We want to bid on the framework tender for the public vocational colleges and the state railway's repair depots. They need a six-axis arc welding robot arm for MIG/MAG work on brackets and box frames, complete with torch, wire feeder and spool holder. Expect 400 a year. It's a mid-priced product: cost matters, but the tender also scores upkeep. The controller cabinet is a separate job.

Rated payload is 4 kg at the tool flange, besides the torch. Reach is 1,410 mm from the base axis to the wrist centre, to the nearest 10 mm. Speeds from base to torch are 200, 190, 200, 400, 400 and 600°/s. The base must turn at least 150° each way and the torch 180°. The wire should come back to within ±0.1 mm. Welding is 350 A at 60 % duty with 1.2 mm wire from 15 kg ISO 544 S300 spools, which are 300 mm across. The torch has to get inside frames without its cable catching on the work. There's spatter and grinding dust everywhere.

The pedestals exist: four M16 anchors on a 260 mm square, and an adjustable locating strip, 8 mm high, to push the foot against. The cabinet's cables end in two 42-pin size 10B plugs and one small round plug with an M16 x 1 panel socket. Keep everything under 180 kg, and let one crane hook lift it. A depot fitter must be able to change a motor with hand tools and set the axis to zero again without measuring gear. Contact tips and nozzles must be ordinary trade sizes. The arm has to fit a cell built to ISO 10218-1.

## Design

**What the brief turns into**

The worst static case is the arm stretched level with 4 kg beside the torch. The worst case for the cables is every roll axis at its end. Masses below are estimates until parts are weighed.

**1. The torch cable goes through the wrist**

A cable outside the forearm is easy to change, but it swings into the frame that is being welded. I run it through hollow J4 and J6 axes, with passages of 40 mm for an 18 mm cable. The price is tight bending at J5, and twist: J4 and J6 together give 160 + 200 = 360° over about 0.8 m of free cable. It is therefore a wear part with a plug-in power pin at each end. The feeder's pin is swaged on after threading, so a depot needs the tool for it.

**2. Feeder on the elbow, spool on the turret**

A feeder on the turret would not load J2, but the wire would then be pushed round both shoulder and elbow. Behind the elbow, the cable between the pins is only 877 mm long. The spool stays on the turret: 15 kg at the elbow would add 15 x 9.81 x 0.55 = 81 N m to J2. Its guard clears a 300 mm spool by 7 mm in radius.

The feeder is live, so it stands on an 18 mm laminate pad. The pad's earthed screw heads lie 5.1 mm below the feeder's foot.

**3. Link lengths**

J2 stands 150 mm in front of J1. The lower arm is 550 mm, and the wrist centre lies 682 mm ahead of the elbow and 195 mm above it. Reach is 150 + 550 + √(682² + 195²) = 1,409 mm. With no rise, J4's passage would run into J3's drive. At 195 mm, the R108 gear case and the R76 J3 boss have 11 mm between their outlines.

A rod from the shoulder could drive J3 and take about 8 kg off the elbow, worth 43 N m at J2. It would add pivots with play and limit the elbow's swing. J3's drive stays at the elbow.

The lower arm stands on one side, on the reducers' own bearings. A fork would need a second bearing in line at each end.

**4. Six drives**

All motors have brakes and absolute encoders.

| Axis | Ratio | Motor speed needed / limit, rpm | Rated / peak torque, N m |
|---|---|---|---|
| J1 | 86.5 | 2,882 / 3,000 | 490 / 1,225 |
| J2 | 121 | 3,832 / 5,000 | 412 / 1,029 |
| J3 | 121 | 4,033 / 5,000 | 167 / 412 |
| J4 | 80 | 5,333 / 6,000 | 68 / 200 |
| J5 | 80 | 5,333 / 6,000 | 17 / 43 |
| J6 | 43.3 | 4,400 with J5 moving / 6,000 | 9 / 22 |

- J1 carries no gravity torque. With about 50 kg m² stretched out, 1,225 / 50 = 24 rad/s², so full speed takes about 0.15 s, the motor's own inertia left out.
- J2 needs an estimated 405 N m. This is the tightest joint.
- J3 needs about (5.5 kg x 0.95 m + 11.5 kg x 0.49 m) x 9.81 = 107 N m, before the elbow's own imbalance.
- J5 needs (4 + 1.5) x 0.25 x 9.81 = 13.5 N m with the payload beside the torch's centre, plus the wrist's small share. J4 sees much the same load.
- J6 needs 4 x 9.81 x 0.06 = 2.4 N m for a load as far off axis as the wire. At peak, its planetary stage gives 22 / 4.33 = 5.1 N m of its 6.

J1 to J3 use cycloidal reducers. J4 and J5 use strain wave units.

**5. Keeping the middle empty**

A motor on the J4 axis would block the cable, so it sits 116.6 mm to the side and drives the hollow reducer by a toothed belt. J1's motor is 96 mm off axis and drives a hollow centre gear.

A J6 motor on the wrist would make it thick and need moving leads. Both wrist motors lie in the forearm instead. J6 runs by belt to a shaft on the J5 axis, then through mitre gears, a 10:1 planetary stage and an 18/78 gear pair. That pair has 0.02 to 0.06 mm of backlash at 39 mm radius, or up to 0.09 mm at the wire, 60 mm off axis.

**6. Joints that carry torque by friction**

Pilots centre the links. Two dowels in radial slots only clock them, so scatter in dowel spacing can't jam the joint. At J2, 8 M10 x 30 kN x 0.15 x 0.050 m = 1,800 N m against the 1,029 N m peak. At J3, 8 M8 x 20 kN x 0.15 x 0.037 m = 888 against 412. At J5, 4 M5 x 6.2 kN x 0.15 x 0.025 m = 93 against 43. Hardened washers spread the load on the aluminium.

**7. Stops, lifting and the foot**

J1 to J3 have hard stops with buffers. At J1 a turret dog meets a lug on the dust ring; peak torque puts 1,225 / 0.16 = 7.7 kN on it, or 23 MPa of shear over its 26 x 12.7 mm section and about 50 MPa of bending at its root. Running in at full speed is worse: ½ x 50 x 3.49² = 305 J over the 10 mm pad makes at least 30 kN. Before release J1 needs a longer buffer, of metal that crushes and is then replaced: 167 - 150 = 17° of range can be given up for it, 47 mm at the stop, but rubber of that size can't take 305 J. Its metal, section and guiding have to be worked out: with the motor still pushing at 7.7 kN, it must crush at an average of at least 305 / 0.047 + 7,700 = 14,200 N. The model doesn't have this buffer yet; it still has the 10 mm pad. All three stops must be worked out and tested at full speed and load. J4 to J6 rely on the controller's limits.

An M12 thread on top of the elbow takes an eye bolt rated 340 kg. Two steel pads on the foot meet the locating strip below their screw heads.

**8. Cables, dust and service**

The harness rises through a fixed tube in J1, branches under the motor hood, loops round the shoulder and climbs the arm's outer face. A collar roofs the J1 seal and tube end. Motor phases lie in spatter-proof sleeves. The encoder cables twist 167° in about 0.23 m of upright run at J1, roughly 700°/m, which is hard use; at J4 it is 160° in 0.3 m. Torsion cable usually takes 180 to 360°/m, so both free runs must grow before release, to at least 0.47 and 0.45 m.

Each axis is zeroed with a Ø4 gauge pin through both links. J5 needs its near cover off, and J6 the torch off.

The brakes sit in the motors, so with J2's or J3's motor off the arm would fall on the fitter. The service manual, still to be written, must therefore have elbow and forearm slung from a crane hook before either motor is loosened; with the arm level, J2's load puts at most 405 / 0.55 = 736 N, or 75 kg, on the elbow's sling.

**Making it at 400 a year**

- Base and turret: ductile iron, sand cast and milled. Their mass lies below J2 or close to it, and the iron is stiff.
- Lower arm, elbow, forearm and wrist: A356, sand cast with cores. At this volume patterns cost less than die-casting tools, and weldments would need many fitted walls. Most walls of arm and forearm carry 1.2° draft, and most machined faces 3 mm of stock. At J2's peak, the lower arm's box sees about 12 MPa at mid-length, so stiffness governs.
- Gear cover and wrist cap: milled plate, with related bores cut in one set-up.
- Flange, cross shaft, trunnion and guard tube: turned C45, with ground bearing seats or seal tracks.
- Flat plates and hood: laser-cut, the hood then bent.
- Bought: motors, reducers, bearings, belts, feeder, collision sensor, M6 contact tip and nozzle.

**Assembly**

1. Fit dust ring and buffer to the base. Build the J1 reducer into the turret, lower it, and screw carrier and guard tube from below.
2. Fit the J1 motor, J2 drive and lower arm.
3. Build J3 and J4 into the elbow, lead the belt on through its window, and screw the elbow to the arm.
4. Add the forearm, wrist body, J5 reducer, cross shaft, J6 stage and flange. Fit the wrist motors and tension their belts.
5. Add torch and feeder, lay the harness, fold the clips round it and close the covers.
6. Fit the spool holder, grease and zero; the near cover and the torch come off again for J5 and J6.

**Check against the brief**

- Payload 4 kg: 405 of 412 N m at J2 by estimate, a 2 % margin, so not shown yet. To be tested by weighing; above 412 N m the elbow must get lighter or J2's reducer larger; the reducers' moment loads also need confirming.
- Reach: met, 1,409 mm.
- Speeds: within every motor's limit, at J1 by only 4 %; cycle heating to be tested.
- Turning range: met, ±167° at the base and ±200° at the torch; J1's longer buffer must leave the base its 150°, and the encoder cables need their longer runs.
- ±0.1 mm at the wire: to be tested.
- 350 A at 60 %: 350 x √0.6 = 271 A on 60 mm², or 4.5 A/mm². The cable is rated for it; the torch needs a heat test.
- Wire and spool: met, 1.2 mm and S300; the conduit from spool to feeder is left to the installation.
- Access inside frames: the cable runs inside forearm and wrist, and is open between the prongs; snagging there and its life at full twist to be tested.
- Spatter and dust: to be tested.
- Pedestal and plugs: met, with four 18 mm holes on a 260 mm square, pads that meet the 8 mm strip over its full height, two 42-pin 10B sockets and one M16 x 1 socket.
- Mass: 161 kg estimated against 180; to be weighed.
- One-hook lift: thread for a 340 kg eye bolt; balance to be tested.
- Motor change and zeroing: provided for, but J2's and J3's motors can't be changed safely unless the arm hangs in slings; to be tried by a fitter, slinging included. J2's motor comes out only with the spool guard off, most simply together with its post.
- Trade-size tips and nozzles: M6 tip and M16 x 1 nozzle are bought parts; to be confirmed with suppliers.
- ISO 10218-1: not met until J1's stop holds at full speed and load. That stop is fixed: to limit J1 to a cell, adjustable stops must be added or the cabinet must give safety-rated limits; the rest to be assessed with the cabinet.
- Price and upkeep: not costed; parts prices and service times are needed before the bid.

The first castings of forearm, turret and side covers need sectioning or X-ray at their thick places, and so does the elbow's stop lug.

design.py (build123d, millimetres) builds the pieces and their assembly, and ends with product, the parts list, where each made piece names the folder of its shop programs. Its other words: bodies: what moves as one, the first standing still; joins: how the copies of a body hold; joints: a tree, each at 0 in the pose drawn; couples: gears, screws, belts and cables; order: each copy with the way it comes from, and how far; show: about six seconds of the product at work; stands: false if it is held, hung or bolted down; mounted: what a wall, door or bench holds; yearly: how many are made in a year; spec: the ratings, loads, sizes and flows of such a product; drives: what moves each axis; tools: tool points with their payload; unit: two parts of one bought reducer or screw; harnesses: wires and cables with their ends, holds and runs, cut to length. Part 1 of 4:

FILE: design.py
"""Six-axis arc welding robot with a hollow wrist: 4 kg, 1410 mm reach, with wire feeder, torch and spool holder."""
import math
from functools import cache
from typing import NamedTuple

from build123d import *


X, Y, Z = Vector(1, 0, 0), Vector(0, 1, 0), Vector(0, 0, 1)
CUT, KEEP = Mode.SUBTRACT, Mode.INTERSECT


class Round(NamedTuple):
    """A circle that an outline wraps."""
    x: float
    y: float
    r: float


class Holes(NamedTuple):
    """Like holes. The points are the mouths, or the seats of the heads; way points out of the metal."""
    points: list
    way: Vector
    d: float
    depth: float
    pitch: float = 0  # tapped if given
    sink: tuple = ()  # counterbore or spot face: diameter, height
    through: bool = True
    lie: Vector | None = None  # dowel slots along this, if given


class Bore(NamedTuple):
    """A stepped seat with a lead-in. Steps are (diameter, depth from the mouth)."""
    at: tuple
    way: Vector
    steps: list


class Motor(NamedTuple):
    frame: float
    flange: float
    length: float
    cap: tuple  # encoder: diameter, length
    spigot: tuple
    pcd: float
    screw: float
    shaft: tuple
    key: float
    sockets: list  # power, encoder: mouth, way out, size


class Reducer(NamedTuple):
    """The flange seats on z = 0; the output looks up."""
    flange: tuple  # diameter, thickness
    body: tuple  # diameter, depth below the seat
    output: tuple  # diameter, height above the seat
    bore: float
    case_screws: tuple  # thread, circle, count
    output_screws: tuple


class Gear(NamedTuple):
    module: float
    teeth: int
    z0: float
    z1: float
    backlash: float = 0.08


class Belt(NamedTuple):
    pitch: float
    teeth: tuple  # driven pulley, motor pulley
    span: float


class Tooth(NamedTuple):
    """A round belt tooth, or its groove."""
    deep: float
    r: float
    blend: float  # into the land


def facing(at, way, across=None):
    return Plane(origin=at, x_dir=across or (Y if abs(way.X) > 0.99 else X), z_dir=way)


def on(at, way, across=None):
    return facing(at, way, across).location


def ring(at, way, pcd, count, start=None):
    """Points on a bolt circle; they straddle the centre line unless a start angle is given."""
    turns = [math.radians((180 / count if start is None else start) + 360 * k / count) for k in range(count)]
    return [facing(at, way).from_local_coords((pcd / 2 * math.cos(a), pcd / 2 * math.sin(a))) for a in turns]


def tapped(points, way, m, depth, through=False, sink=(), pitch=0):
    return Holes([Vector(p) for p in points], way, m, depth, pitch or PITCH[m], sink, through)


def clear(points, way, m, depth, sunk=0):
    return Holes([Vector(p) for p in points], way, CLEARANCE[m], depth, 0, (HEAD[m] + 1, sunk) if sunk else ())


def reamed(points, way, d, depth, through=False):
    return Holes([Vector(p) for p in points], way, d, depth, through=through)


def slotted(pair):
    """The holes for a pair of dowels, as slots along the line between them."""
    return pair._replace(d=pair.d + FIT, lie=(pair.points[1] - pair.points[0]).normalized())


def hole_and_slot(pair):
    """Where there is no pilot, the first dowel places a piece and the second clocks it."""
    return pair._replace(points=pair.points[:1]), slotted(pair)._replace(points=pair.points[1:])


def pitch_radius(belt, k):
    return belt.teeth[k] * belt.pitch / (2 * math.pi)


def under(holes, m, depth, through=False):
    """The threads that the screws through these holes go into."""
    return tapped([p - holes.way * holes.depth for p in holes.points], holes.way, m, depth, through)


# ISO metric threads, ISO 273 clearance holes and ISO 4762 heads
PITCH = {2.5: 0.45, 3: 0.5, 4: 0.7, 5: 0.8, 6: 1, 8: 1.25, 10: 1.5, 12: 1.75}
CLEARANCE = {2.5: 2.9, 3: 3.4, 4: 4.5, 5: 5.5, 6: 6.6, 8: 9, 10: 11, 12: 13}
HEAD = {2.5: 4.5, 3: 5.5, 4: 7, 5: 8.5, 6: 10, 8: 13, 10: 16}
SOCKET = {2.5: 2, 3: 2.5, 4: 3, 5: 4, 6: 5, 8: 6, 10: 8}
DRAFT, STOCK, LEAD_IN, FIT, LOCATE, PRESS = 1.2, 3, 0.5, 0.03, 0.01, 0.01
THIN, GAUGE, PLATE, THICK = 1.52, 2.28, 4.76, 6.35  # sheet steel
KEYWAY = {2: 1, 5: 2.3, 6: 2.8}  # DIN 6885: width, depth in the hub
WRIST_KEY, WRIST_KEY_TOP = 2, 4.8  # DIN 6885, 2 x 2, on all 8 mm shafts of the wrist
ZERO_PIN = 4  # with an axis at zero, a gauge pin passes a reamed hole in each of its two links

# Links. The robot faces -x. Each link has its origin on its own axis, in the centre plane y = 0.
SHOULDER_X, SHOULDER_Z = -150, 425
ARM, ELBOW_RISE, FOREARM, FLANGE = 550, 195, 682, 100
J2_POSE, J3_POSE, J5_POSE = 22, -27, -47  # from upright, square and straight; up and back are positive
RANGES = {"J1": (-167, 167), "J2": (-150, 90), "J3": (-80, 150), "J4": (-160, 160), "J5": (-135, 135), "J6": (-200, 200)}
FLOOR = Location()
LOWER = Pos(SHOULDER_X, 0, SHOULDER_Z) * Rot(0, J2_POSE, 0)
ELBOW = LOWER * Pos(0, 0, ARM) * Rot(0, J3_POSE, 0)
FORE = ELBOW * Pos(-FOREARM, 0, ELBOW_RISE)
WRIST = FORE * Rot(0, J5_POSE, 0)
TOOL = WRIST * on((0, 0, 0), -X)  # z runs along J6 from the wrist centre; the neck bends toward +y

# Servo motors, with the flanges of the 130, 80, 60 and 40 frames
J1_MOTOR = Motor(130, 12, 122, (90, 42), (110, 5), 145, 8, (22, 45), 6, [((-79, 30, -62), -Z, 21), ((-76, -30, -74), -Z, 15)])
J2_MOTOR = Motor(130, 12, 141, (96, 30), (110, 5), 145, 8, (22, 45), 6, [((79, -14, -122), Z, 21), ((76, 14, -122), Z, 15)])
J3_MOTOR = Motor(80, 8, 108, (62, 22), (70, 3), 90, 5, (19, 35), 6, [((12, -52, -32), -X, 21), ((6, -49, -62), -X, 15)])
J4_MOTOR = Motor(60, 7, 97, (54, 40), (50, 3), 70, 5, (14, 30), 5, [((34, 8, -28), X, 16), ((34, 8, -52), X, 13)])
WRIST_MOTOR = Motor(40, 5, 82, (38, 18), (30, 2.5), 46, 4, (8, 25), WRIST_KEY, [((0, 22, -28), Y, 13), ((0, 22, -90), Y, 13)])

# Reducers: cycloidal 50C, 40E and 20E, strain wave 40 and 17
J1_REDUCER = Reducer((222, 20), (182, 22), (160, 39), 72, (8, 204, 8), (10, 130, 8))
J2_REDUCER = Reducer((190, 24), (160, 24), (135, 52), 22, (8, 175, 16), (10, 100, 8))
J3_REDUCER = Reducer((145, 20), (122, 20), (104, 45), 18, (6, 134, 16), (8, 74, 8))
J4_REDUCER = Reducer((175, 14), (140, 40), (118, 30), 56, (6, 158, 12), (6, 88, 12))
J5_REDUCER = Reducer((84, 5), (68, 5), (58, 20), 9, (3, 76, 8), (5, 50, 4))
CARRIER_DOWELS = {J2_REDUCER: (10, 20), J3_REDUCER: (8, 20), J5_REDUCER: (5, 12)}  # two on each screw circle
DOWEL_TRAVEL = 1  # of a dowel in its slot: the pilot centres a link on its carrier, and the dowels only clock it
CORD, TUBE_RING, NECK_RING = 2, 54.5, (11, 2.5)  # O-rings
INPUT_REACH, INPUT_SCREW = 68, {130: 6, 80: 5}  # an input gear beyond the motor's shaft, and its screw by motor frame

# Bearings and lip seals: bore, outside, width
J1_BEARING, LINER_BEARING, J5_BEARING, CROSS_BEARING, J6_BEARING = (60, 78, 10), (45, 58, 7), (25, 37, 7), (8, 16, 5), (50, 66, 8)
J1_BEARING_Z, J1_SEAL_Z, CROSS_BEARINGS_Z, CROSS_SEAL_Z, J6_BEARING_Z = 195, 214, (23, 62), 71.5, 76  # the J1 seal stands clear of the bearing's inner ring
END_FLOAT, WAVE_WASHER = 0.5, (12.5, 15.6, 0.7)  # the bearings on the J5 axis are sealed (2RS), and their outer rings slide in their seats
J1_SEAL, CROSS_SEAL, J6_SEAL, MOTOR_SEALS = (55, 68, 8), (8, 12, 3), (54, 62, 4), {130: (35, 52, 7), 80: (30, 47, 7)}

# Spur gears, belts and pulleys
J1_PINION, J1_WHEEL = Gear(1.5, 35, 32, 45), Gear(1.5, 93, 179, 190)
J6_PINION, J6_WHEEL = Gear(1, 18, 59.5, 68.5, 0.02), Gear(1, 78, 60, 68, 0.02)  # lapped in pairs
J1_OFFSET, J6_OFFSET = (a.module * (a.teeth + b.teeth) / 2 for a, b in ((J1_PINION, J1_WHEEL), (J6_PINION, J6_WHEEL)))
MITRE_TEETH, MITRE_FRONT, MITRE_BACK = 20, 7.7, 20
MITRE_LOCK, PULLEY_LOCK, J4_PULLEY_LOCK = tapped([(8, 0, 15)], X, 4, 5, True), tapped([(11.5, 0, 14)], X, 4, 8.5, True), tapped([(16, 0, 4)], X, 4, 9, True)
HTD = {3: (0.38, Tooth(1.28, 0.95, 0.3), Tooth(1.2, 0.87, 0.25)), 5: (0.57, Tooth(2.16, 1.6, 0.5), Tooth(2.06, 1.49, 0.43))}  # 3M and 5M: pitch line above the tips, groove, belt tooth
BELT_WIDTH, PULLEY_HUB, PULLEY_LENGTH, PULLEY_Z, J4_PULLEY_Z = 9, 7.5, 20.2, 5, 13
J4_STAGE, J5_STAGE, J6_STAGE = Belt(5, (48, 30), 116.6), Belt(3, (24, 24), 309), Belt(3, (24, 24), 249)
J4_SLOPE, J5_SLOPE, J6_SLOPE = 30, 7.5, 8.5

# Base
FOOT, FOOT_H, DRUM_R, BASE_H, ANCHORS = 163, 22, 152, 148, 130
FOOT_HALF = [(-FOOT, -57, 4), (-150, -62, 4), (-150, -90, 4), (-FOOT, -95, 4), (-FOOT, -FOOT, 18), (-42, -FOOT, 4), (-42, -135), (42, -135), (42, -FOOT, 4), (FOOT, -FOOT, 18)]
GUSSET_PLAN = [(42, 163, 4), (144, 163, 4), (144, 147, 4), (70, 147, 4), (70, 125), (42, 125)]
GUSSET_SIDE = [(30, 1), (150, 1), (150, 19), (96, 48, 45), (68, 138, 4), (30, 138)]
RIB_SIDE, RIB_TURNS = [(145, 15), (186, 15), (145, 112)], (145, 215, 55, -55)
BOX_HALF, BOX_END, BOX_H = 80, 287, 128
TOWER_X, TOWER_H = (180, 271), 160
BASE_WALL, DECK_UNDER, DECK_Z, LEDGE_Z, HANGER_Z = 8, 96, 114, 132, 54
ANCHOR_HOLES = Holes([Vector(i * ANCHORS, j * ANCHORS, FOOT_H - 2) for i in (-1, 1) for j in (-1, 1)], Z, 18, FOOT_H - 2, sink=(30, 3))  # M16
DECK_BORE = Bore((0, 0, DECK_Z + 3), Z, [(J1_REDUCER.output[0], 3), (55, 22)])
GLAND_D, GLAND_DEPTH, GLAND_LEAD, GLAND_ANGLE = 58, 4.5, 1.5, 20  # for the guard tube's O-ring, with the lead-in of ISO 3601-2
TUBE_SEAT = Bore((0, 0, DECK_UNDER - 2), -Z, [(88, 2), (GLAND_D, 2 + GLAND_DEPTH)])
WEEP_HOLES = Holes(ring((0, 0, 106), Z, 220, 8), Z, 8.5, 12)  # they also hold the casting on the mill
# J1's old grease leaves under the reducer, by a sump in its seat and a drilling through a rib of the deck to the far side
J1_DRAIN = tapped([(0, 148, 104)], Y, 16, 16, sink=(22, 4), pitch=1.5)
DRAIN_WAY, SUMP_Y, SUMP_WIDTH = Holes(J1_DRAIN.points, Y, 14.5, 101, through=False), (35, 44), 8
J1_CARRIER_HOLES = clear(ring((0, 0, DECK_UNDER), -Z, *J1_REDUCER.output_screws[1:]), -Z, 10, DECK_Z - DECK_UNDER, 3)
TUBE_HOLES = clear(ring((0, 0, DECK_UNDER - 5), -Z, 72, 4), -Z, 4, 5)
DUST_RING_BORE, DUST_RING_T, DUST_RING_PCD = 244, 12.7, 281
DUST_RING_HOLES = clear(ring((0, 0, BASE_H + 6), Z, DUST_RING_PCD, 8), Z, 6, 6, 7)
DUST_RING_DOWELS = reamed(ring((0, 0, BASE_H + DUST_RING_T), Z, DUST_RING_PCD, 2), Z, 8, DUST_RING_T, True)
RING_DOWEL_HOLE, RING_DOWEL_SLOT = hole_and_slot(DUST_RING_DOWELS)
# J1's hard stop: 1 degree past the range, a dog cast under the turret lands flat on the buffer round a lug of the dust ring
STOP_END, STOP_HALF, STOP_FRONT, STOP_PAD, STOP_BUFFER_T = -170, 13, 4, 10, 12
J1_STOP = [(-140, -25), (-149, -25), (-151.5, -STOP_HALF, 2), (STOP_END, -STOP_HALF, 2), (STOP_END, STOP_HALF, 2), (-151.5, STOP_HALF, 2), (-149, 25), (-140, 25)]
J1_STOP_HOLES = clear([(STOP_END - STOP_FRONT, y, BASE_H + STOP_BUFFER_T / 2) for y in (-7, 7)], -X, 5, STOP_FRONT)
J1_STOP_THREADS = under(J1_STOP_HOLES, 5, 8)
J1_DOG = [(155, -9.4, 3), (173, -13.3, 3), (173, 13.3, 3), (155, 9.4, 3)]
J1_ZERO = reamed([(-157, 0, BASE_H + DUST_RING_T)], Z, ZERO_PIN, DUST_RING_T, True)
PAD_Y, PAD_X, PAD_SIZE, PAD_SCREWS = -161, 52, (20, 46), (14, 38)
PAD_HOLES = clear([(i * PAD_X, PAD_Y - PLATE, z) for i in (-1, 1) for z in PAD_SCREWS], -Y, 5, PLATE)
DRAIN_WIDTH, DRAIN_H = 76, 6
LID_HOLES = clear([(x, y, TOWER_H + GAUGE) for x in (190, 261) for y in (-71, 71)], Z, 4, GAUGE)
SOCKET_PLATE_HOLES = clear([(BOX_END + PLATE, y, z) for y in (-71, 71) for z in (10, 64, 118)], X, 4, PLATE)
BOARD_SIZE, BOARD_AT, BOARD_SCREWS = (62, 124, 1.6), (225.5, 0, LEDGE_Z), (24, 57)
BOARD_HOLES = clear([Vector(BOARD_AT) + (i * BOARD_SCREWS[0], j * BOARD_SCREWS[1], BOARD_SIZE[2]) for i in (-1, 1) for j in (-1, 1)], Z, 3, BOARD_SIZE[2])
ENCODER_PLUGS, LINK_PLUG = [(-19, 17 * (k - 2.5)) for k in range(6)], (17, 24)  # under the board
LINK_NETS, BATTERY_NETS = ("5V", "0V", "D+", "D-", "SCREEN"), ("VBAT", "GND")
INLETS_Y, INLET_Z, INLET_CUT, INLET_SCREWS = (-15, 45), 64, (35, 60), (16, 41.5)  # bulkhead housings of size 10B, for hoods 57 wide over their levers
INLET_HOLES = clear([(BOX_END + PLATE + 4, y + i * INLET_SCREWS[0], INLET_Z + j * INLET_SCREWS[1]) for y in INLETS_Y for i in (-1, 1) for j in (-1, 1)], X, 4, 4)
INLET_THREADS = under(INLET_HOLES, 4, PLATE, True)
FEEDER_INLET = tapped([(BOX_END + PLATE, -55, 84)], X, 16, PLATE, True, pitch=1)
EARTH_THREAD, EARTH_WASHER, EARTH_LUG = tapped([(125, 35, HANGER_Z)], -Z, 5, 10), (5.3, 10, 0.6), 0.8
BOX_THREAD = tapped([(224, 3 - BOX_HALF, BOX_H)], -Y, 4, 6, sink=(13, 4))  # for an earth strap outside
TUBE_R, TUBE_TRACK = 27.48, (200, 214)  # the seal's track is hardened and ground
TUBE_STEP_R, TUBE_STEP_Z = GLAND_D / 2 - 0.1, DECK_UNDER + GLAND_LEAD  # pushes the O-ring past the lead-in and keeps it there
GUARD_TUBE = [(28, DECK_UNDER - 5), (42, DECK_UNDER - 5), (42, DECK_UNDER), (TUBE_STEP_R, DECK_UNDER), (TUBE_STEP_R, TUBE_STEP_Z), (TUBE_R, TUBE_STEP_Z),
              (TUBE_R, TUBE_TRACK[1]), (26.7, 216), (25.3, 216), (24.5, 215), (24.5, DECK_UNDER)]

# Turret
J1_SEAT = DECK_Z + J1_REDUCER.output[1]
DISC_R, DISC_Z, TURRET_TOP = 175, 162, 250
TURRET_DRUM = [(0, J1_SEAT - STOCK), (114, J1_SEAT - STOCK), (115, DISC_Z), (DISC_R, DISC_Z, 2), (DISC_R, 185, 3), (154, 188, 4), (150, 244, 12), (80, TURRET_TOP), (0, TURRET_TOP)]
TURRET_HOLLOW = [(116, 140), (144, 140), (144, 180), (141, 236, 10), (44, 240, 6), (44, 216, 6), (50, 206, 4), (88, 206, 10), (92, 186, 6), (116, 178, 8)]
CHEEK_R, CHEEK_NEAR, CHEEK_FAR, CHEEK_BACK, J2_PAD = 102, 12, 56, -30, -14
CHEEK = [(-150, 186), (CHEEK_BACK, 186), (CHEEK_BACK, 382, 20), Round(SHOULDER_X, SHOULDER_Z, CHEEK_R)]
TUB_ROWS, TUB_DEPTH, TUB_WALL = [(186, -148), (430, -250)], 97, 10  # height, front
TUB_RIM = [(-262, 410), (-243, 410), (-207, 339, 8), (-128, 335, 60), (-80, 311, 60), (-20, 299), (-20, 560), (-262, 560)]
TUB_BACK = [(20, 290), (-96, 290), (-94, 304), (-66, 381, 8), (20, 381)]
CHEEK_RECESS = [(-168, 250, 8), (-42, 250, 8), (-42, 365, 8), (-100, 322, 60), (-200, 318, 8)]
FRONT_RIB, FRONT_RIB_Y = [(-194, 278), (-169, 183), (-140, 183), (-180, 278)], (27, 41)
STOP_HORN = [(-124, 283, 5), (-124, 228, 8), (-88, 202, 8), (-62, 202, 5), (-62, 218, 5), (-84, 218, 4), (-107, 236, 4), (-107, 257, 4), (-80, 257, 5), (-80, 283, 5)]
HORN_Y, BACK_STOP = 172, [(-52, 230), (-31, 230), (-31, 326, 4), (-52, 326, 4)]
WELL_HALF, WELL_END, WELL_Z, WELL_TOP = 84, 188, 223, 272
WELL_FLOOR = [(-12, -70, 13), (WELL_END - 12, -70, 13), (WELL_END - 12, 70, 13), (-12, 70, 13)]
WELL_RIM = [(38, -100), (210, -100), (210, 100), (38, 100)]
POST_Y, POST_X, POST, POST_WALL, POST_Z = -128, 8, 44.45, 4.76, (251, 570)  # the elbow, laid back, passes inside the guide arm
POST_BOSS = [(-15, 225), (36, 225), (36, 302, 5), (-15, 302, 5)]
J1_BORE = Bore((0, 0, J1_SEAT), -Z, [(J1_REDUCER.body[0], 23), (156, 42), (J1_BEARING[1] + LOCATE, 52), (J1_SEAL[1], 66), (57, 74)])  # the bearing comes on the centre gear, and its outer ring slides in
# The collar turns with the turret. It roofs the guard tube's end and the seal, and stands above the floor of the well
SEAL_COLLAR = [(28, J1_SEAL_Z), (33.9, J1_SEAL_Z), (33.9, 219), (28.53, 219), (28.53, WELL_Z + 5), (27.5, WELL_Z + 8), (25, WELL_Z + 8), (23.5, WELL_Z + 6), (23, WELL_Z + 3), (23, 218), (23.5, 217), (28, 217)]
WELL_DRAIN = Holes([Vector(164, WELL_HALF, WELL_Z + 5.5)], Y, 10, 16)
J1_MOTOR_BORE = Bore((J1_OFFSET, 0, WELL_Z), Z, [(110, 6), (58, 47)])
J2_BORE = Bore((SHOULDER_X, CHEEK_FAR, SHOULDER_Z), Y, [(J2_REDUCER.body[0], 28)])
J2_MOTOR_BORE = Bore((SHOULDER_X, J2_PAD, SHOULDER_Z), -Y, [(110, 6), (52, 16), (40, 22)])
J1_CASE_THREADS = tapped(ring(J1_BORE.at, -Z, *J1_REDUCER.case_screws[1:]), -Z, 8, 17)
J2_CASE_THREADS = tapped(ring(J2_BORE.at, Y, *J2_REDUCER.case_screws[1:]), Y, 8, 18)
J1_MOTOR_THREADS = tapped(ring(J1_MOTOR_BORE.at, Z, J1_MOTOR.pcd, 4), Z, 8, 15)
J2_MOTOR_THREADS = tapped(ring(J2_MOTOR_BORE.at, -Y, J2_MOTOR.pcd, 4), -Y, 8, 15)
J2_ZERO_AT, J3_ZERO_AT, ZERO_LUG_Y = (13, 104), (0, -81.5), (27, 52)
J2_ZERO_LUG, J3_ZERO_LUG = [(SHOULDER_X + x, z, 3) for x, z in ((-26, 505), (20, 505), (20, 535), (-26, 532))], [(-16, -70, 3), (-16, -81, 3), (0, -88, 6), (22, -81, 3), (22, -70, 3)]
J2_ZERO, J3_ZERO = (reamed([(x, ZERO_LUG_Y[1], z)], Y, ZERO_PIN, ZERO_LUG_Y[1] - ZERO_LUG_Y[0], True) for x, z in ((SHOULDER_X + J2_ZERO_AT[0], SHOULDER_Z + J2_ZERO_AT[1]), J3_ZERO_AT))
J1_PORT, J1_VENT = (tapped([(18, y, WELL_Z)], Z, 10, 28, True, pitch=1) for y in (-58, 58))
J2_PORTS = tapped([(SHOULDER_X - i * 8, CHEEK_NEAR + 1, SHOULDER_Z + i * 75) for i in (-1, 1)], -Y, 10, 15, True, (16, 2), 1)
HOOD_HALF, HOOD_TOP, HOOD_RADIUS, HOOD_FRONT = 68.5, 396, 2, CHEEK_BACK + 2
HOOD_SIDE = [(39, WELL_TOP), (WELL_END, WELL_TOP), (WELL_END, WELL_TOP + 9), (165, WELL_TOP + 9), (114, HOOD_TOP - 6), (114, HOOD_TOP), (HOOD_FRONT, HOOD_TOP), (HOOD_FRONT, WELL_TOP + 9), (39, WELL_TOP + 9)]
# The hood slides on from behind; the trunk and the J2 leads enter slots, which split grommets then line
HOOD_GROMMET, HOOD_SLOT, HOOD_EXITS = (20, 26), 20, [Vector(-11, HOOD_HALF, 328), Vector(-11, -30, HOOD_TOP)]
HOOD_HOLES = clear([(x, y, WELL_TOP + THIN) for x in (50, 180) for y in (-78, 78)], Z, 4, THIN)
POST_R, POST_SCREWS, POST_PLACE = 7, [(-8.5, 14), (8.5, 38)], Pos(POST_X, POST_Y - POST / 2, POST_Z[0])
POST_DRILLING = [clear([(x, POST / 2, z) for x, z in POST_SCREWS], Y, 8, POST_WALL), Holes([Vector(x, -POST / 2, z) for x, z in POST_SCREWS], -Y, 14, POST_WALL)]
POST_HOLES = clear([(POST_X + x, POST_Y - POST_WALL, POST_Z[0] + z) for x, z in POST_SCREWS], -Y, 8, POST_WALL)

# Lower arm
ARM_NEAR, ARM_PARTING, ARM_FAR, ARM_HALF = 80, 104, 146, 62
ARM_SIDE = [Round(0, 0, 105), (ARM_HALF, 150, 260), (ARM_HALF, 455, 300), Round(0, ARM, 74), (-ARM_HALF, 455, 300), (-ARM_HALF, 150, 260)]
ARM_BACK = [(70, -120), (126, -120), (126, 70, 150), (ARM_FAR, 150, 150), (ARM_FAR, 420, 120), (120, 492, 80), (120, 640), (70, 640)]
ARM_HOLLOW = [(102, 112, 5), (126, 112, 5), (138, 160, 30), (138, 415, 30), (124, 462, 5), (102, 462, 5), (102, 372, 5), (88, 362, 5), (88, 178, 5), (102, 168, 5)]
RIB_POCKETS = [[(-51, 162), (-72, 88), (-36, 125)], [(-42, 163), (36, 153), (-7, 126)], [(-48, 101), (-14, 121), (2, 104)], [(0, 120), (48, 153), (46, 94)],
               [(-46, 468), (-46, 386), (-15, 430)], [(-27, 463), (22, 463), (-5, 440)], [(44, 478), (6, 433), (40, 402)], [(-2, 425), (-43, 375), (43, 388)]]
POCKET_DEPTH, BUFFER_Y, CORE_HOLES = 14, 98, (195, 365)
FRONT_BUFFERS = tapped([(-80, BUFFER_Y, 129), (-74, BUFFER_Y, 430)], -X, 6, 12, sink=(26, 4))
BACK_BUFFERS = tapped([(80, BUFFER_Y, 115), (76, BUFFER_Y, 478)], X, 6, 12, sink=(26, 4))
BOSS_THREADS = tapped([(-67, ARM_NEAR + 3, z) for z in (428, 440)], -Y, 4, 6)  # for accessories
J2_FACE, J3_FACE = CHEEK_FAR + J2_REDUCER.output[1], CHEEK_FAR + J3_REDUCER.output[1]
ARM_BORES = [Bore((0, ARM_NEAR, 0), -Y, [(194, 10), (166, 25), (J2_REDUCER.output[0], J2_FACE - ARM_NEAR)]),
             Bore((0, ARM_NEAR, ARM), -Y, [(154, 4), (128, 18), (J3_REDUCER.output[0], J3_FACE - ARM_NEAR)])]
CORE_BORES = [Bore((0, ARM_FAR, z), Y, [(50, 9)]) for z in CORE_HOLES]
GREASE_CUP = (36, 6)  # in front of the input gears
ARM_PORTS = [tapped([(0, y, z)], Y, 10, y - face - GREASE_CUP[1], True, pitch=1) for y, z, face in ((ARM_BACK[1][0], 0, J2_FACE), (ARM_BACK[-2][0], ARM, J3_FACE))]
J2_CARRIER_HOLES = clear(ring((0, J2_FACE + 16, 0), Y, *J2_REDUCER.output_screws[1:]), Y, 10, 16)._replace(sink=(26, 3))
J3_CARRIER_HOLES = clear(ring((0, J3_FACE + 17, ARM), Y, *J3_REDUCER.output_screws[1:]), Y, 8, 17)._replace(sink=(22, 3))
J2_WASHER, J3_WASHER = (10.5, 25, 4), (8.4, 21, 4)  # DIN 7349: they spread the preload over the aluminium

# Elbow
CASE_R, BULGE_R, CASE_FRONT, CASE_BACK, CASE_WALL = 108, 60, -168, -92, 11
COLLAR_R, COLLAR_X, J4_SEAT, J3_PAD, GEAR_COVER = 100, -193, -162, -10, 10
J4_Y, J4_Z = -J4_STAGE.span * math.cos(math.radians(J4_SLOPE)), ELBOW_RISE - J4_STAGE.span * math.sin(math.radians(J4_SLOPE))
GEAR_CASE = [Round(0, ELBOW_RISE, CASE_R), (-109, 197, 8), Round(J4_Y, J4_Z, BULGE_R)]
SADDLE_Z, SHELF_Z, FEEDER_Z = 82, 105, 123
ELBOW_WEB = [(-186, 84, 6), Round(0, 0, 69), (72, 40, 12), (95, 52, 5), (95, SHELF_Z + STOCK), (2, SHELF_Z + STOCK), (-18, SADDLE_Z, 8), (-100, SADDLE_Z), (-100, 112), (-186, 112)]
ELBOW_RECESS = [(4, 93, 5), (86, 93, 5), (86, 60, 5), (62, 50, 5), (36, 76, 40)]
ELBOW_WEDGE, WEDGE_Y = [(-174, 112), (-174, 60, 6), (-124, 2, 6), (-94, 62, 20), (-94, 112)], -60
ELBOW_POCKETS = [((6, 44), [(-200, 80), (-104, 80, 6), (-104, 56, 6), (-200, 56)]), ((6, 44), [(-200, 47), (-78, 47, 6), (-86, -40), (-200, -40)]),
                 ((-50, -4), [(-200, 78), (-112, 78, 6), (-112, 52, 10), (-142, -10), (-200, -10)])]
STOP_LUG = [(-166, 122, 4), (-166, 98, 4), (-146, 71, 4), (-118, 74, 4), (-96, 96, 4), (-96, 122, 4)]
STOP_FINGER = [(-116, 82), (-61, 82, 3), (-43, 121, 3), (-116, 121)]  # J3's upward stop: its face covers the buffer through the whole squeeze
CABLE_LUG, CABLE_LUG_Y = [(-172, 98, 5), (-128, 98, 5), (-128, 126, 5), (-172, 126, 5)], 150
J3_BORE = Bore((0, CHEEK_FAR, 0), Y, [(J3_REDUCER.body[0], 23)])
J3_MOTOR_BORE = Bore((0, J3_PAD, 0), -Y, [(70, 4), (47, 14), (34, 20)])
J4_BORE = Bore((COLLAR_X, 0, ELBOW_RISE), -X, [(184, 2), (177, J4_SEAT - COLLAR_X), (J4_REDUCER.body[0], 50)])
J4_MOTOR_AT, BELT_SLIDE = Vector(CASE_BACK + GEAR_COVER, J4_Y, J4_Z), Y.rotate(Axis.X, J4_SLOPE)
J4_MOTOR_BORE = Bore(J4_MOTOR_AT + BELT_SLIDE * 3, X, [(96, GEAR_COVER)])  # the adapter slides 7.5 toward the wheel, so that the belt passes the pulley's flange
BELT_WINDOW = Bore((CASE_BACK + GEAR_COVER, -59, 217), X, [(57, 2), (50, GEAR_COVER)])  # over the belt's span, to lead it on and to gauge its tension
LINER_BORE = Bore((CASE_BACK + GEAR_COVER, 0, ELBOW_RISE), X, [(LINER_BEARING[1] - PRESS, LINER_BEARING[2]), (54, GEAR_COVER)])
J3_CASE_THREADS = tapped(ring(J3_BORE.at, Y, *J3_REDUCER.case_screws[1:]), Y, 6, 17)
J3_MOTOR_THREADS = tapped(ring(J3_MOTOR_BORE.at, -Y, J3_MOTOR.pcd, 4), -Y, 5, 12)
J4_CASE_THREADS = tapped(ring((J4_SEAT, 0, ELBOW_RISE), -X, *J4_REDUCER.case_screws[1:]), -X, 6, 12.5)
J4_MOTOR_THREADS = tapped(ring((0, 0, 0), Z, J4_MOTOR.pcd, 4), Z, 5, GEAR_COVER, True)
ADAPTER_T, ADAPTER_PCD, ADAPTER_TURNS = 4, 2 * BULGE_R - CASE_WALL, (-30, 115, 190, 270)  # the first screw ends in the cover, the others in the housing
J4_ADAPTER = [(10, -GEAR_COVER), (43, -GEAR_COVER), (43.5, 0.5 - GEAR_COVER), (43.5, 0), (BULGE_R, 0), (BULGE_R, ADAPTER_T), (40.5, ADAPTER_T), (40.5, 0), (25.5, 0), (25, -0.5), (25, -4), (10, -4)]
ADAPTER_HOLES = clear([ring((0, 0, ADAPTER_T), Z, ADAPTER_PCD, 1, a)[0] for a in ADAPTER_TURNS], Z, 5, ADAPTER_T)._replace(d=7)  # the adapter slides in them to tension the belt
ADAPTER_WASHER = (5.3, 10, 1)
ADAPTER_THREAD = tapped(ring(J4_MOTOR_AT, X, ADAPTER_PCD, 1, ADAPTER_TURNS[0]), X, 5, GEAR_COVER, True)
GEAR_COVER_HOLES = clear([ring((CASE_BACK + GEAR_COVER, 0, ELBOW_RISE), X, 2 * CASE_R - CASE_WALL, 1, a)[0] for a in (-48, 0, 55, 110, 160)] + [(CASE_BACK + GEAR_COVER, -30, 89)]
                         + [ring(J4_MOTOR_AT, X, ADAPTER_PCD, 1, a)[0] for a in ADAPTER_TURNS[1:]], X, 5, GEAR_COVER)
COVER_DOWELS = Holes([ring(LINER_BORE.at, X, 2 * CASE_R - CASE_WALL, 1, a)[0] for a in (-25, 135)], X, 4, GEAR_COVER)
COVER_DOWEL_HOLE, COVER_DOWEL_SLOT = hole_and_slot(COVER_DOWELS)
SLOT_R, SLOT_WIDTH, SLOT_ARC, SLOTTED_RING_PCD, SLOTTED_RING_T = 85.5, 11, 66, 190, 3.04
DUST_WASHER = (150.4, J4_BORE.steps[0][0] - 0.4, J4_BORE.steps[0][1])
SLOTTED_RING_HOLES = clear(ring((COLLAR_X - SLOTTED_RING_T, 0, ELBOW_RISE), -X, SLOTTED_RING_PCD, 4, 0), -X, 3, SLOTTED_RING_T)
BLOCK_SIZE, BLOCK_X, BLOCK_SEAT, BLOCK_SCREWS = (22, 32, 16), -181, 98, (-8, 8)
BLOCK_HOLES = clear([(0, y, 11) for y in BLOCK_SCREWS], Z, 4, 11, 5)
TOP_BLOCK_HOLES = clear([(BLOCK_X, y, ELBOW_RISE + BLOCK_SEAT + 11) for y in BLOCK_SCREWS], Z, 4, 11, 5)
SIDE_BLOCK_HOLES = clear([(BLOCK_X, -BLOCK_SEAT - 11, ELBOW_RISE + z) for z in BLOCK_SCREWS], -Y, 4, 11, 5)
J3_PORT = tapped([(12, J3_PAD, -52)], -Y, 10, 20, True, pitch=1)
J4_PORT = tapped([(CASE_FRONT - 6, J4_Y - 11, J4_Z + 13)], -X, 10, 16, True, (16, 2), 1)  # shows whether grease has got into the dry belt chamber
J4_ZERO = reamed([(-187.5, 12, ELBOW_RISE + BLOCK_SEAT)], Z, ZERO_PIN, 11, True)  # beside the slotted ring's top screw
BLOCK_GUIDE = clear([(J4_ZERO.points[0].X - BLOCK_X, J4_ZERO.points[0].Y, BLOCK_SIZE[2])], Z, ZERO_PIN, BLOCK_SIZE[2])
CASE_BOSSES = [(0, (-136, -98, 284, 302.5), 46), (J4_Y, (-120, -97, 77.5, 96), 38)]  # from y, side view, reach toward the near side
LIFT_THREAD = tapped([(-128, 0, 300)], Z, 12, 21, sink=(30, 4))  # for a DIN 580 eye bolt, 340 kg; with J2 at 26 and J3 at -26 it stands 800 above the centre of mass
LIFT_BOSS = [(-18, 296), (-13, 270, 8), (13, 270, 8), (18, 296)]
ACCESSORY_THREADS = [tapped([(x, J3_PAD, 2) for x in (-55, -46)], -Y, 4, 8), tapped([(69, J3_PAD + 2, 76), (32, J3_PAD, 50)], -Y, 6, 9), tapped([(-115, WEDGE_Y, 55)], -Y, 10, 8, pitch=1),
                     tapped([(-126, -36, 302)], Z, 5, 8)]
FEEDER_PAD = [(4, -24, 5), (108, -24, 5), (108, 50, 5), (4, 50, 5)]
FEEDER_PAD_HOLES = clear([(x, y, SHELF_Z + 8) for x in (36, 70) for y in (0, 40)], Z, 6, 8)._replace(sink=(13, 10))
PAD_WASHER = (6.4, 12, 1.6)
FEEDER_HOLES = clear([(x, y, FEEDER_Z + 8) for x in (14, 98) for y in (24, 42)], Z, 6, 8)
FEEDER_THREADS = under(FEEDER_HOLES, 6, 13.5)
J4_FACE, HUB_T = J4_SEAT - J4_REDUCER.output[1], 16
J4_HUB = [(22.5, 0), (59, 0), (59, -2.5), (59.5, -3), (71, -3), (71, -9), (74.5, -9), (75, -8.5), (75, HUB_T), (34.98, HUB_T), (34.98, HUB_T + 2.5), (34.5, HUB_T + 3), (23, HUB_T + 3), (22.5, HUB_T + 2.5)]
HUB_HOLES = clear(ring((0, 0, 8), Z, *J4_REDUCER.output_screws[1:]), Z, 6, 8, 8)
ROOT_PCD = 136
HUB_THREADS = tapped(ring((0, 0, HUB_T), Z, ROOT_PCD, 8), Z, 6, 13)
HUB_DOWEL, HUB_ZERO = reamed([(0, ROOT_PCD / 2, HUB_T)], Z, 6, 9), reamed([(J4_ZERO.points[0].Y, -75, J4_FACE - J4_ZERO.points[0].X)], -Y, ZERO_PIN, 6.5)
J4_LINER = [(20.8, -114), (21.8, -114), (22.52, -112), (22.52, HUB_T + 3), (33.5, HUB_T + 3), (33.5, HUB_T + 7), (22, HUB_T + 7), (20, HUB_T + 4), (20, -113)]
LINER_HOLES = clear(ring((0, 0, HUB_T + 7), Z, 57, 4), Z, 3, 4)
LINER_THREADS = under(LINER_HOLES, 3, 7.5)

# Forearm, from the wrist centre
NOSE_R, NEAR_SEAM, FAR_SEAM, COVER_DEPTH, COVER_WALL = 48, -82, 66, 16, 4
ROOT_X, ROOT_T, FORK_END, FORK_NEAR, FORK_FAR = FOREARM + J4_FACE - HUB_T, 12, 182, -69, 52
FOREARM_FRONT = [(350, 92, 12), Round(0, 0, NOSE_R + 1), (105, -34, 300), (205, -23, 40), (238, -37, 80), (322, -49, 200)]
FOREARM_SIDE = [*FOREARM_FRONT, (432, -54, 4), (432, 14, 20)]
FOREARM_PLAN = [(-60, -103), (365, -103), (430, -51), (440, 36), (365, 82), (-60, 82)]
NECK = [(56, -55, 22), (56, 55, 22), (0, 56.5), (-56, 55, 22), (-56, -55, 22), (0, -56.5)]
COVER_RIM = [*FOREARM_FRONT, (391, -52, 8), (391, 53, 12)]
COVER_FACE = [(328, 78, 6), Round(0, 0, 38), (105, -26, 300), (205, -16, 40), (238, -26, 80), (305, -43, 100), (355, -46, 5), (368, 33, 6)]
CHAMBER_WALL, NEAR_FLOOR, FAR_FLOOR, J6_SEAT, J5_SEAT, STEP_X = 7, -75, 58, -67, 51, 204
MOTOR_BAY = [(FORK_END + 7, -17, 5), (205, -17, 30), (238, -30, 70), (322, -42, 200), (400, -45, 8), (400, 34, 8), (348, 84, 8), (FORK_END + 7, 65, 5)]
HAND_HOLE = [(250, -24, 8), (372, -32, 8), (372, 6, 8), (250, 4, 8)]
TIE_X = 352
TIE_BRIDGE = [(TIE_X + x, *rest) for x, *rest in ((-16, -52), (-16, -25, 4), (16, -25, 4), (16, -52), (7, -52), (7, -31, 3), (-7, -31, 3), (-7, -52))]
COVER_SCREWS = [(97, 53), (199, 65), (301, 78), (382, 32), (311, -38), (213, -18), (108, -26)]
NEAR_COVER_HOLES = clear([(x, NEAR_SEAM - 5, z) for x, z in [*COVER_SCREWS, (-24, 34), (-20, -36)]], -Y, 4, 5, COVER_DEPTH - 5)
JACK_THREADS = tapped([(x, NEAR_SEAM - 5, z) for x, z in ((-35, 27), (-31, -31.5))], -Y, 3, 5, True, (5, 8))  # to push the cover off its gasket
RIM_RELIEF = Holes([NEAR_COVER_HOLES.points[5] - Z * 3], -Y, 8, 0, sink=NEAR_COVER_HOLES.sink)  # this counterbore runs out through the rim, and leaves no feather edge
FAR_COVER_HOLES = clear([(x, FAR_SEAM + 5, z) for x, z in [*COVER_SCREWS, (32, 45), (44, -35)]], Y, 4, 5, COVER_DEPTH - 5)
J5_FACE = 30
J5_FLANGE = J5_FACE + J5_REDUCER.output[1]
J5_BORE = Bore((0, FAR_SEAM, 0), Y, [(85, FAR_SEAM - J5_FLANGE), (J5_REDUCER.body[0], 25)])
TRUNNION_BORE = Bore((0, NEAR_SEAM, 0), -Y, [(74.6, NEAR_FLOOR - NEAR_SEAM), (60, 14)])
TRUNNION_PCD, J5_ZERO = 67, reamed([(-37, NEAR_SEAM, -20)], -Y, ZERO_PIN, FORK_NEAR - NEAR_SEAM, True)
ROOT_BORE = Bore((ROOT_X, 0, 0), X, [(70, ROOT_T)])
ROOT_SEAT, ROOT_WASHER, SEAT_D = 1.5, (6.4, 12, 1.6), 40  # hardened washers on milled seats; 10 N m puts 115 MPa on the casting
ROOT_HOLES = clear(ring((ROOT_X - ROOT_T + ROOT_SEAT, 0, 0), -X, ROOT_PCD, 8), -X, 6, ROOT_T - ROOT_SEAT)
ROOT_SEATS = [p + max((Y, -Y, Z, -Z), key=p.dot) * (SEAT_D / 2 - 6.3) for p in ROOT_HOLES.points]
ROOT_DOWEL = reamed([(ROOT_X, 0, -ROOT_PCD / 2)], X, HUB_DOWEL.d, 9)
ROOT_RIB = [(0, 0), (74, 0), (74, 2), (54, 20), (0, 20)]
J5_CASE_THREADS = tapped(ring((0, J5_FLANGE, 0), Y, *J5_REDUCER.case_screws[1:]), Y, 3, 8, True)
TRUNNION_THREADS = tapped(ring((0, NEAR_FLOOR, 0), -Y, TRUNNION_PCD, 6, 0), -Y, 3, 6, True)
J5_MOTOR_AT = Vector(J5_STAGE.span * math.cos(math.radians(J5_SLOPE)), J5_SEAT, J5_STAGE.span * math.sin(math.radians(J5_SLOPE)))
J6_MOTOR_AT = Vector(J6_STAGE.span * math.cos(math.radians(J6_SLOPE)), J6_SEAT, J6_STAGE.span * math.sin(math.radians(J6_SLOPE)))
MOTOR_PLATE, MOTOR_WINDOW, PLATE_SLOTS = (78, 44), (48, 50), [(i * 31, j * 15) for i in (-1, 1) for j in (-1, 1)]
MOTOR_PAD, MOTOR_SEAT = (86, 46, 4), (90, 50, 5.6)  # cast proud of the chamber's floor, and milled with the J5 seat
FORK_WINDOW, FORK_WINDOW_Z = 36, 7  # the torch cable leaves here
MOTOR_PLATE_THREADS = tapped(ring((0, 0, PLATE), Z, WRIST_MOTOR.pcd, 4), Z, 4, PLATE, True)
J5_PLATE_HOLES = clear([J5_MOTOR_AT + (x, PLATE, z) for x, z in PLATE_SLOTS], Y, 4, PLATE)
J6_PLATE_HOLES = clear([J6_MOTOR_AT + (x, -PLATE, z) for x, z in PLATE_SLOTS], -Y, 4, PLATE)

# Wrist. Turned pieces on J6 have z from the wrist centre; those on J5 have z toward the near side.
BARREL_R, BARREL_BACK, BARREL_END, CAP_T = 50, 51, 86, 6
EAR_R, EAR_GAP, EAR_NEAR = 40, 20, -68
BARREL = [Round(0, 0, BARREL_R), (-41.5, 30, 3), (-67, 30, 4), (-67, -30, 4), (-41.5, -30, 3)]
NEAR_EAR, FAR_EAR = [Round(0, 0, EAR_R), (-56, 27), (-56, -27)], [Round(0, 0, 33), (-56, 38), (-56, -38)]
CHAMBER_Z, PLANETARY_Z, PLANETARY_D, PLANETARY_EARS, EAR_POCKET = 58.5, 54.5, 32, 21, 12
BARREL_BORE = Bore((-BARREL_END, 0, 0), -X, [(84, BARREL_END - CHAMBER_Z), (J6_SEAL[1], BARREL_END - CHAMBER_Z + J6_SEAL[2]), (40, 36)])
# The gearbox and the cap's pilot sit in H7 bores of one set-up: the J6 mesh has its centre distance within 0.03, and 0.02 to 0.06 of backlash
PLANETARY_BORE = Bore((-BARREL_END, -J6_OFFSET, 0), -X, [(PLANETARY_D, 62.5), (22.7, 80)])
CAP_PILOT = BARREL_BORE.steps[0][0] - LOCATE
EAR_BORE = Bore((0, EAR_NEAR, 0), -Y, [(J5_BEARING[1] + PRESS, J5_BEARING[2] + END_FLOAT), (26, 40), (CROSS_BEARING[1] + PRESS, 45), (12, 46)])
EAR_PILOT = Bore((0, J5_FACE + 2, 0), Y, [(J5_REDUCER.output[0], 2)])

EAR_SEAT, EAR_SEAT_END, EAR_WASHER = EAR_GAP + 1.5, -30, (5.3, 10, 1)  # hardened washers on a milled seat; 5.5 N m puts 110 MPa on the casting
EAR_HOLES = clear(ring((0, EAR_SEAT, 0), -Y, *J5_REDUCER.output_screws[1:]), -Y, 5, J5_FACE - EAR_SEAT)
EAR_SLOTS = slotted(Holes(ring((0, J5_FACE, 0), Y, J5_REDUCER.output_screws[1], 2, 0), Y, CARRIER_DOWELS[J5_REDUCER][0], EAR_HOLES.depth))
KEY_HOLES = Holes(ring((0, EAR_NEAR, 0), -Y, *J5_REDUCER.output_screws[1:]), -Y, 9, -EAR_NEAR - EAR_GAP)  # screws and driver pass here
PLANETARY_HOLES = clear([(0, i * PLANETARY_EARS, CHAMBER_Z) for i in (-1, 1)], Z, 5, CHAMBER_Z - PLANETARY_Z)
PLANETARY_THREADS = tapped([(-PLANETARY_Z, -J6_OFFSET, i * PLANETARY_EARS) for i in (-1, 1)], -X, 5, 9.5)
J6_PORT = tapped([(-67, 0, 1 - BARREL_R)], -Z, 10, 8, True, (16, 2), 1)
J6_VENT = tapped([(-67, BARREL_R, 0)], Y, 8, 8.5, True, pitch=1)  # opened while grease goes in
MITRE_PORTS = [tapped([Y * y + way * (EAR_R - 3)], way, 10, 26, True, (16, 4), 1) for way, y in ((-Z, -50), (X, -38))]  # inlet and outlet
EAR_ZERO = reamed([J5_ZERO.points[0] + Y * (EAR_NEAR - NEAR_SEAM)], -Y, ZERO_PIN, 5)
J6_ZERO = reamed([(0, 34.5, FLANGE)], Z, ZERO_PIN, 7, True)
CAP_ZERO = reamed([J6_ZERO.points[0] - Z * (FLANGE - BARREL_END - CAP_T)], Z, ZERO_PIN, 5)
CAP_SPOTS = [(p.X, p.Y) for p in ring((0, 0, 0), Z, 92, 4)] + [(-61, -24), (-61, 24)]
CAP_HOLES = clear([(x, y, BARREL_END + CAP_T) for x, y in CAP_SPOTS], Z, 3, CAP_T)
CAP_THREADS = tapped([(-BARREL_END, y, z) for y, z in CAP_SPOTS], -X, 3, 8)
NIP = 0.1  # the J6 bearing stands proud of both its seats, so that retainer and wheel clamp its rings
CAP_BORE = Bore((0, 0, J6_BEARING_Z + NIP), -Z, [(J6_BEARING[1], J6_BEARING[2] - NIP), (J6_SEAL[1], 16 - NIP)])
RETAINER_HOLES = clear(ring((0, 0, J6_BEARING_Z - GAUGE), -Z, 73, 8), -Z, 3, GAUGE)
J6_WHEEL_HOLES = clear(ring((0, 0, J6_WHEEL.z0), -Z, 45, 6), -Z, 2.5, 5)
RETAINER_THREADS, J6_WHEEL_THREADS = under(RETAINER_HOLES, 3, 7), under(J6_WHEEL_HOLES, 2.5, 6)
FLANGE_THREADS = tapped(ring((0, 0, FLANGE), Z, 64, 6, 0), Z, 4, 7, True)  # tool flange: six M4 and a dowel on 64, bore 40
FLANGE_DOWEL = Holes([Vector(0, -32, FLANGE)], Z, 4, 7)
FLANGE_TRACK = (87, 91)  # the seal's track is hardened, and ground with the bearing's h5 seat
TOOL_FLANGE = [(20, 65 + NIP), (24.6, 65 + NIP), (25, 65.5), (25, 84), (26.5, 84), (27, 85), (27, 93), (38, 93), (38, FLANGE - 0.5), (37.5, FLANGE), (20.5, FLANGE), (20, FLANGE - 0.5)]
CROSS_SEAT = ((CROSS_BEARING[1] + PRESS) / 2, CROSS_BEARINGS_Z[1] + CROSS_BEARING[2] + WAVE_WASHER[2])
TRUNNION = [(CROSS_SEAT[0], 61.5), (12, 61.5), (12.5 + PRESS / 2, 62), (12.5 + PRESS / 2, 68), (14, 68), (14, 69), (29.5, 69), (29.98, 69.5), (29.98, 75), (37, 75), (37, 78), (15, 78), (15, CROSS_SEAL_Z),
            (CROSS_SEAL[1] / 2, CROSS_SEAL_Z), (CROSS_SEAL[1] / 2, CROSS_SEAT[1]), CROSS_SEAT]
TRUNNION_HOLES = clear(ring((0, 0, 78), Z, TRUNNION_PCD, 6, 0), Z, 3, 3)
# The cross shaft is ground to k5 in its bearings, and to g6 in seal and pulley, so that the outer bearing slides over the seal's hardened track
CROSS_R, CROSS_END_R, CROSS_TRACK = (CROSS_BEARING[0] + PRESS / 2) / 2, (CROSS_SEAL[0] - LOCATE) / 2, (67, 73)
CROSS_SHAFT = [(0, 23), (3.5, 23), (CROSS_R, 23.5), (CROSS_R, J6_OFFSET - MITRE_FRONT), (5, J6_OFFSET - MITRE_FRONT), (5, 62), (CROSS_R, 62), (CROSS_R, CROSS_TRACK[0]),
               (CROSS_END_R, CROSS_TRACK[0]), (CROSS_END_R, 91.5), (3.5, 92), (0, 92)]
CROSS_KEYS_Z, CROSS_KEY_LENGTH = (34.5, 85), 10
J1_PINION_BLANK = [(11, 10), (19, 10), (19, 32), (27.75, 32), (27.75, 45), (11, 45)]
J4_WHEEL_R, J4_WHEEL_Z = pitch_radius(J4_STAGE, 0) - HTD[5][0], (-11, 0.5)
J4_WHEEL = [(23.5, J4_WHEEL_Z[0]), (J4_WHEEL_R, J4_WHEEL_Z[0]), (J4_WHEEL_R, J4_WHEEL_Z[1]), (34.4, J4_WHEEL_Z[1]), (34.4, 2), (32, 2), (32, 0), (23.5, 0)]
J6_PINION_BLANK = [(4, 59.5), (10, 59.5), (10, 68.5), (7.5, 68.5), (7.5, 75), (4, 75)]
J6_WHEEL_BLANK = [(20, 60), (25.1, 60), (25.1, 55), (26.4, 55), (J6_SEAL[0] / 2, 56), (J6_SEAL[0] / 2, 60), (40, 60), (40, 68), (27.5, 68), (27.5, J6_BEARING_Z), (25 + LOCATE / 2, J6_BEARING_Z), (25 + LOCATE / 2, 65), (20, 65)]  # the rear seal runs on its collar
J4_WHEEL_HOLES = clear(ring((0, 0, J4_WHEEL_Z[0]), -Z, 56, 6), -Z, 4, -J4_WHEEL_Z[0])
J1_PINION_LOCK, J6_PINION_LOCK = tapped([(19, 0, 18)], X, 6, 7, True), tapped([(7.5, 0, 72)], X, 3, 4, True)
J4_INPUT = 48  # end of the hollow input shaft, below the seat
J4_INPUT_THREADS = tapped([(p.X, p.Y, -J4_INPUT) for p in J4_WHEEL_HOLES.points], -Z, 4, 5.5)

# Torch
MOUNT_Z, SENSOR_Z, HEAD_Z, NUT_Z, COLLAR_Z = 106, 135, 210, 245, 262
NECK_D, NECK_WALL, NECK_Z, BEND_Z, BEND_R, BEND, NECK_RUN = 12.7, 2, 286, 320, 75, 28, 62
TIP = Pos(0, BEND_R, BEND_Z) * Rot(-BEND, 0, 0) * Pos(0, -BEND_R, 0)  # z runs on from the end of the bend
INSULATOR = [(18, FLANGE - 3), (19.5, FLANGE - 3), (19.95, FLANGE - 2.5), (19.95, FLANGE), (47.5, FLANGE), (48, FLANGE + 0.5), (48, MOUNT_Z), (23.95, MOUNT_Z), (23.95, MOUNT_Z + 1.5), (23.5, MOUNT_Z + 2), (18, MOUNT_Z + 2)]
TORCH_MOUNT = [(24, MOUNT_Z), (46, MOUNT_Z), (47, MOUNT_Z + 1), (47, 113), (44, 115), (40, SENSOR_Z - 0.5), (39.5, SENSOR_Z), (13, SENSOR_Z), (13, 128), (24, 128)]
BUSH_SHOULDER, MOUNT_WASHER = (11.6, 3), (4.3, 9, 0.8)  # insulating bushes round the screws; 2 N m puts 50 MPa under the washers
BUSH_HOLES = Holes(ring((0, 0, 115), Z, 64, 6, 0), Z, 6, 9, sink=(12, 20))
MOUNT_HOLES = clear([p + Z * (BUSH_SHOULDER[1] + MOUNT_WASHER[2]) for p in BUSH_HOLES.points], Z, 4, 18.8)
INSULATOR_HOLES = Holes([Vector(p.X, p.Y, MOUNT_Z) for p in MOUNT_HOLES.points], Z, BUSH_HOLES.d, MOUNT_Z - FLANGE)
INSULATOR_DOWEL = Holes([Vector(0, -32, MOUNT_Z)], Z, 4.1, MOUNT_Z - FLANGE)
SENSOR_HOLES = clear(ring((0, 0, 128), -Z, 36, 4), -Z, 4, 7)
LEAD_HOLE = Holes([Vector(0, -17, 128)], -Z, 4.5, 7)  # for the sensor's cable
SENSOR_THREADS = under(SENSOR_HOLES, 4, 9)
# The torch body sits only in the sensor's tilting head. The cable's power pin plugs into its back, and carries current, gas and wire
SOCKET_Z, HEAD_BORE = 195, 26
PIN_SOCKET = [(7, 32), (7, 25.4), (7.5, 24), (7.5, 1.5), (8, 0)]  # the pin's O-ring passes the lock screw's hole unsqueezed
TORCH_BODY = [*((r, SOCKET_Z + z) for r, z in PIN_SOCKET), (10, SOCKET_Z), (10.5, SOCKET_Z + 0.5), (10.5, HEAD_Z + 2), (14, HEAD_Z + 2), (14, NUT_Z - 1), (12, NUT_Z - 1), (12, COLLAR_Z - 1), (11, COLLAR_Z),
              (8, COLLAR_Z), (8, 230), (5, 230), (5, SOCKET_Z + PIN_SOCKET[0][1])]
PIN_BARREL, HOSE_END, PIN_NOSE, PIN_FLAT, PIN_RING, PIN_RING_Z = 27, -16, 31, 21, (11, 2), 27.4
WIRE_LINER, GAS_HOSE, LINER_BUTT = (1.5, 3.8), (5, 6.5), 25.5  # bore and outside; the cable's liner butts on the neck's inside the torch's pin
PIN_BORE = [(2.3, PIN_NOSE), (2, PIN_NOSE - 1), (2, -7), (3, -10), (5, -10), (5, -13), *((d / 2, z) for d, span in zip(GAS_HOSE, ((-13, HOSE_END), (HOSE_END, -PIN_BARREL))) for z in span)]  # funnel, gas room, hose seat
POWER_PIN = [(9, -PIN_BARREL), (9, 0), (7.48, 0), (7.48, 23.6), (6.98, 23.6), (6.98, PIN_RING_Z - 1.4), (5.5, PIN_RING_Z - 1.4), (5.5, PIN_RING_Z + 1.4), (6.98, PIN_RING_Z + 1.4),
             (6.98, PIN_NOSE - 0.7), (6.3, PIN_NOSE), *PIN_BORE]
PIN_GAS_WAYS = Holes(ring((0, 0, PIN_NOSE), Z, 8.2, 6, 0), Z, 1.6, PIN_NOSE + 11)
# The liner slides in through the feeder's pin. Its collar is caught in the feeder's gas room, and its nose seals the way to the rolls
GAS_ROOM, LINER_NOSE, LINER_RING, LINER_RING_Z = (5, 35), 5, (3.5, 1), 37.5
LINER_HEAD = [(3.2, PIN_NOSE), (3.2, GAS_ROOM[1]), (2.47, GAS_ROOM[1]), (2.47, LINER_RING_Z - 0.7), (1.75, LINER_RING_Z - 0.7), (1.75, LINER_RING_Z + 0.7), (2.47, LINER_RING_Z + 0.7), (2.47, 42), (1.7, 45), (1.3, 45)]
PIN_LOCK = tapped([(0, 14, SOCKET_Z + PIN_FLAT)], Y, 5, 7.5, True)
PIN_KEY_HOLE = Holes([PIN_LOCK.points[0] + Y * 3], Y, 6, 3.5)
BODY_SLEEVE = [(10.55, SOCKET_Z - 4), (12.5, SOCKET_Z - 4), (12.98, SOCKET_Z - 3.5), (12.98, HEAD_Z), (17, HEAD_Z), (17, NUT_Z - 2), (16, NUT_Z - 1), (14.05, NUT_Z - 1), (14.05, HEAD_Z + 2), (10.55, HEAD_Z + 2)]
HEAD_SLIT, HEAD_CLAMP = 1.5, clear([(-8, 21.5, HEAD_Z - 5.5)], -X, 5, 8.75)
HEAD_THREAD = under(HEAD_CLAMP, 5, 7.25, True)
BODY_KEY, SLEEVE_KEY = (reamed([(0, -r, HEAD_Z - 6)], -Y, 4, 4, True) for r in (10.5, 13))  # a ceramic pin clocks the body in a keyway of the head
NECK_KEY, NECK_SLOT = reamed([(0, 8, COLLAR_Z - 3.5)], Y, 3, 3.6), (3.02, 5.5)  # the neck goes in only with its pin in the body's slot
STEM_HOSE, STEM_HOSE_Z = (16, 19, 28.5), 270.5
NECK_STEM = [(3, 232), (7.5, 232), (7.98, 232.5), (7.98, COLLAR_Z), (10.5, COLLAR_Z), (10.5, 266), (8, 266), (8, 298), (6.4, 298), (6.4, NECK_Z), (3, NECK_Z)]
NECK_NUT = [(12, NUT_Z + 6), (12.5, NUT_Z + 6), (12.5, NUT_Z), (20, NUT_Z), (22, NUT_Z + 2), (22, 266), (15, 273), (9.7, 273), (9.7, 270), (8.3, 270), (8.3, 266), (12, 266)]
SPANNER_HOLES = [Holes([Z * (NUT_Z + 7) + way * 22], way, 5, 4, through=False) for way in (X.rotate(Axis.Z, turn) for turn in (60, 240))]
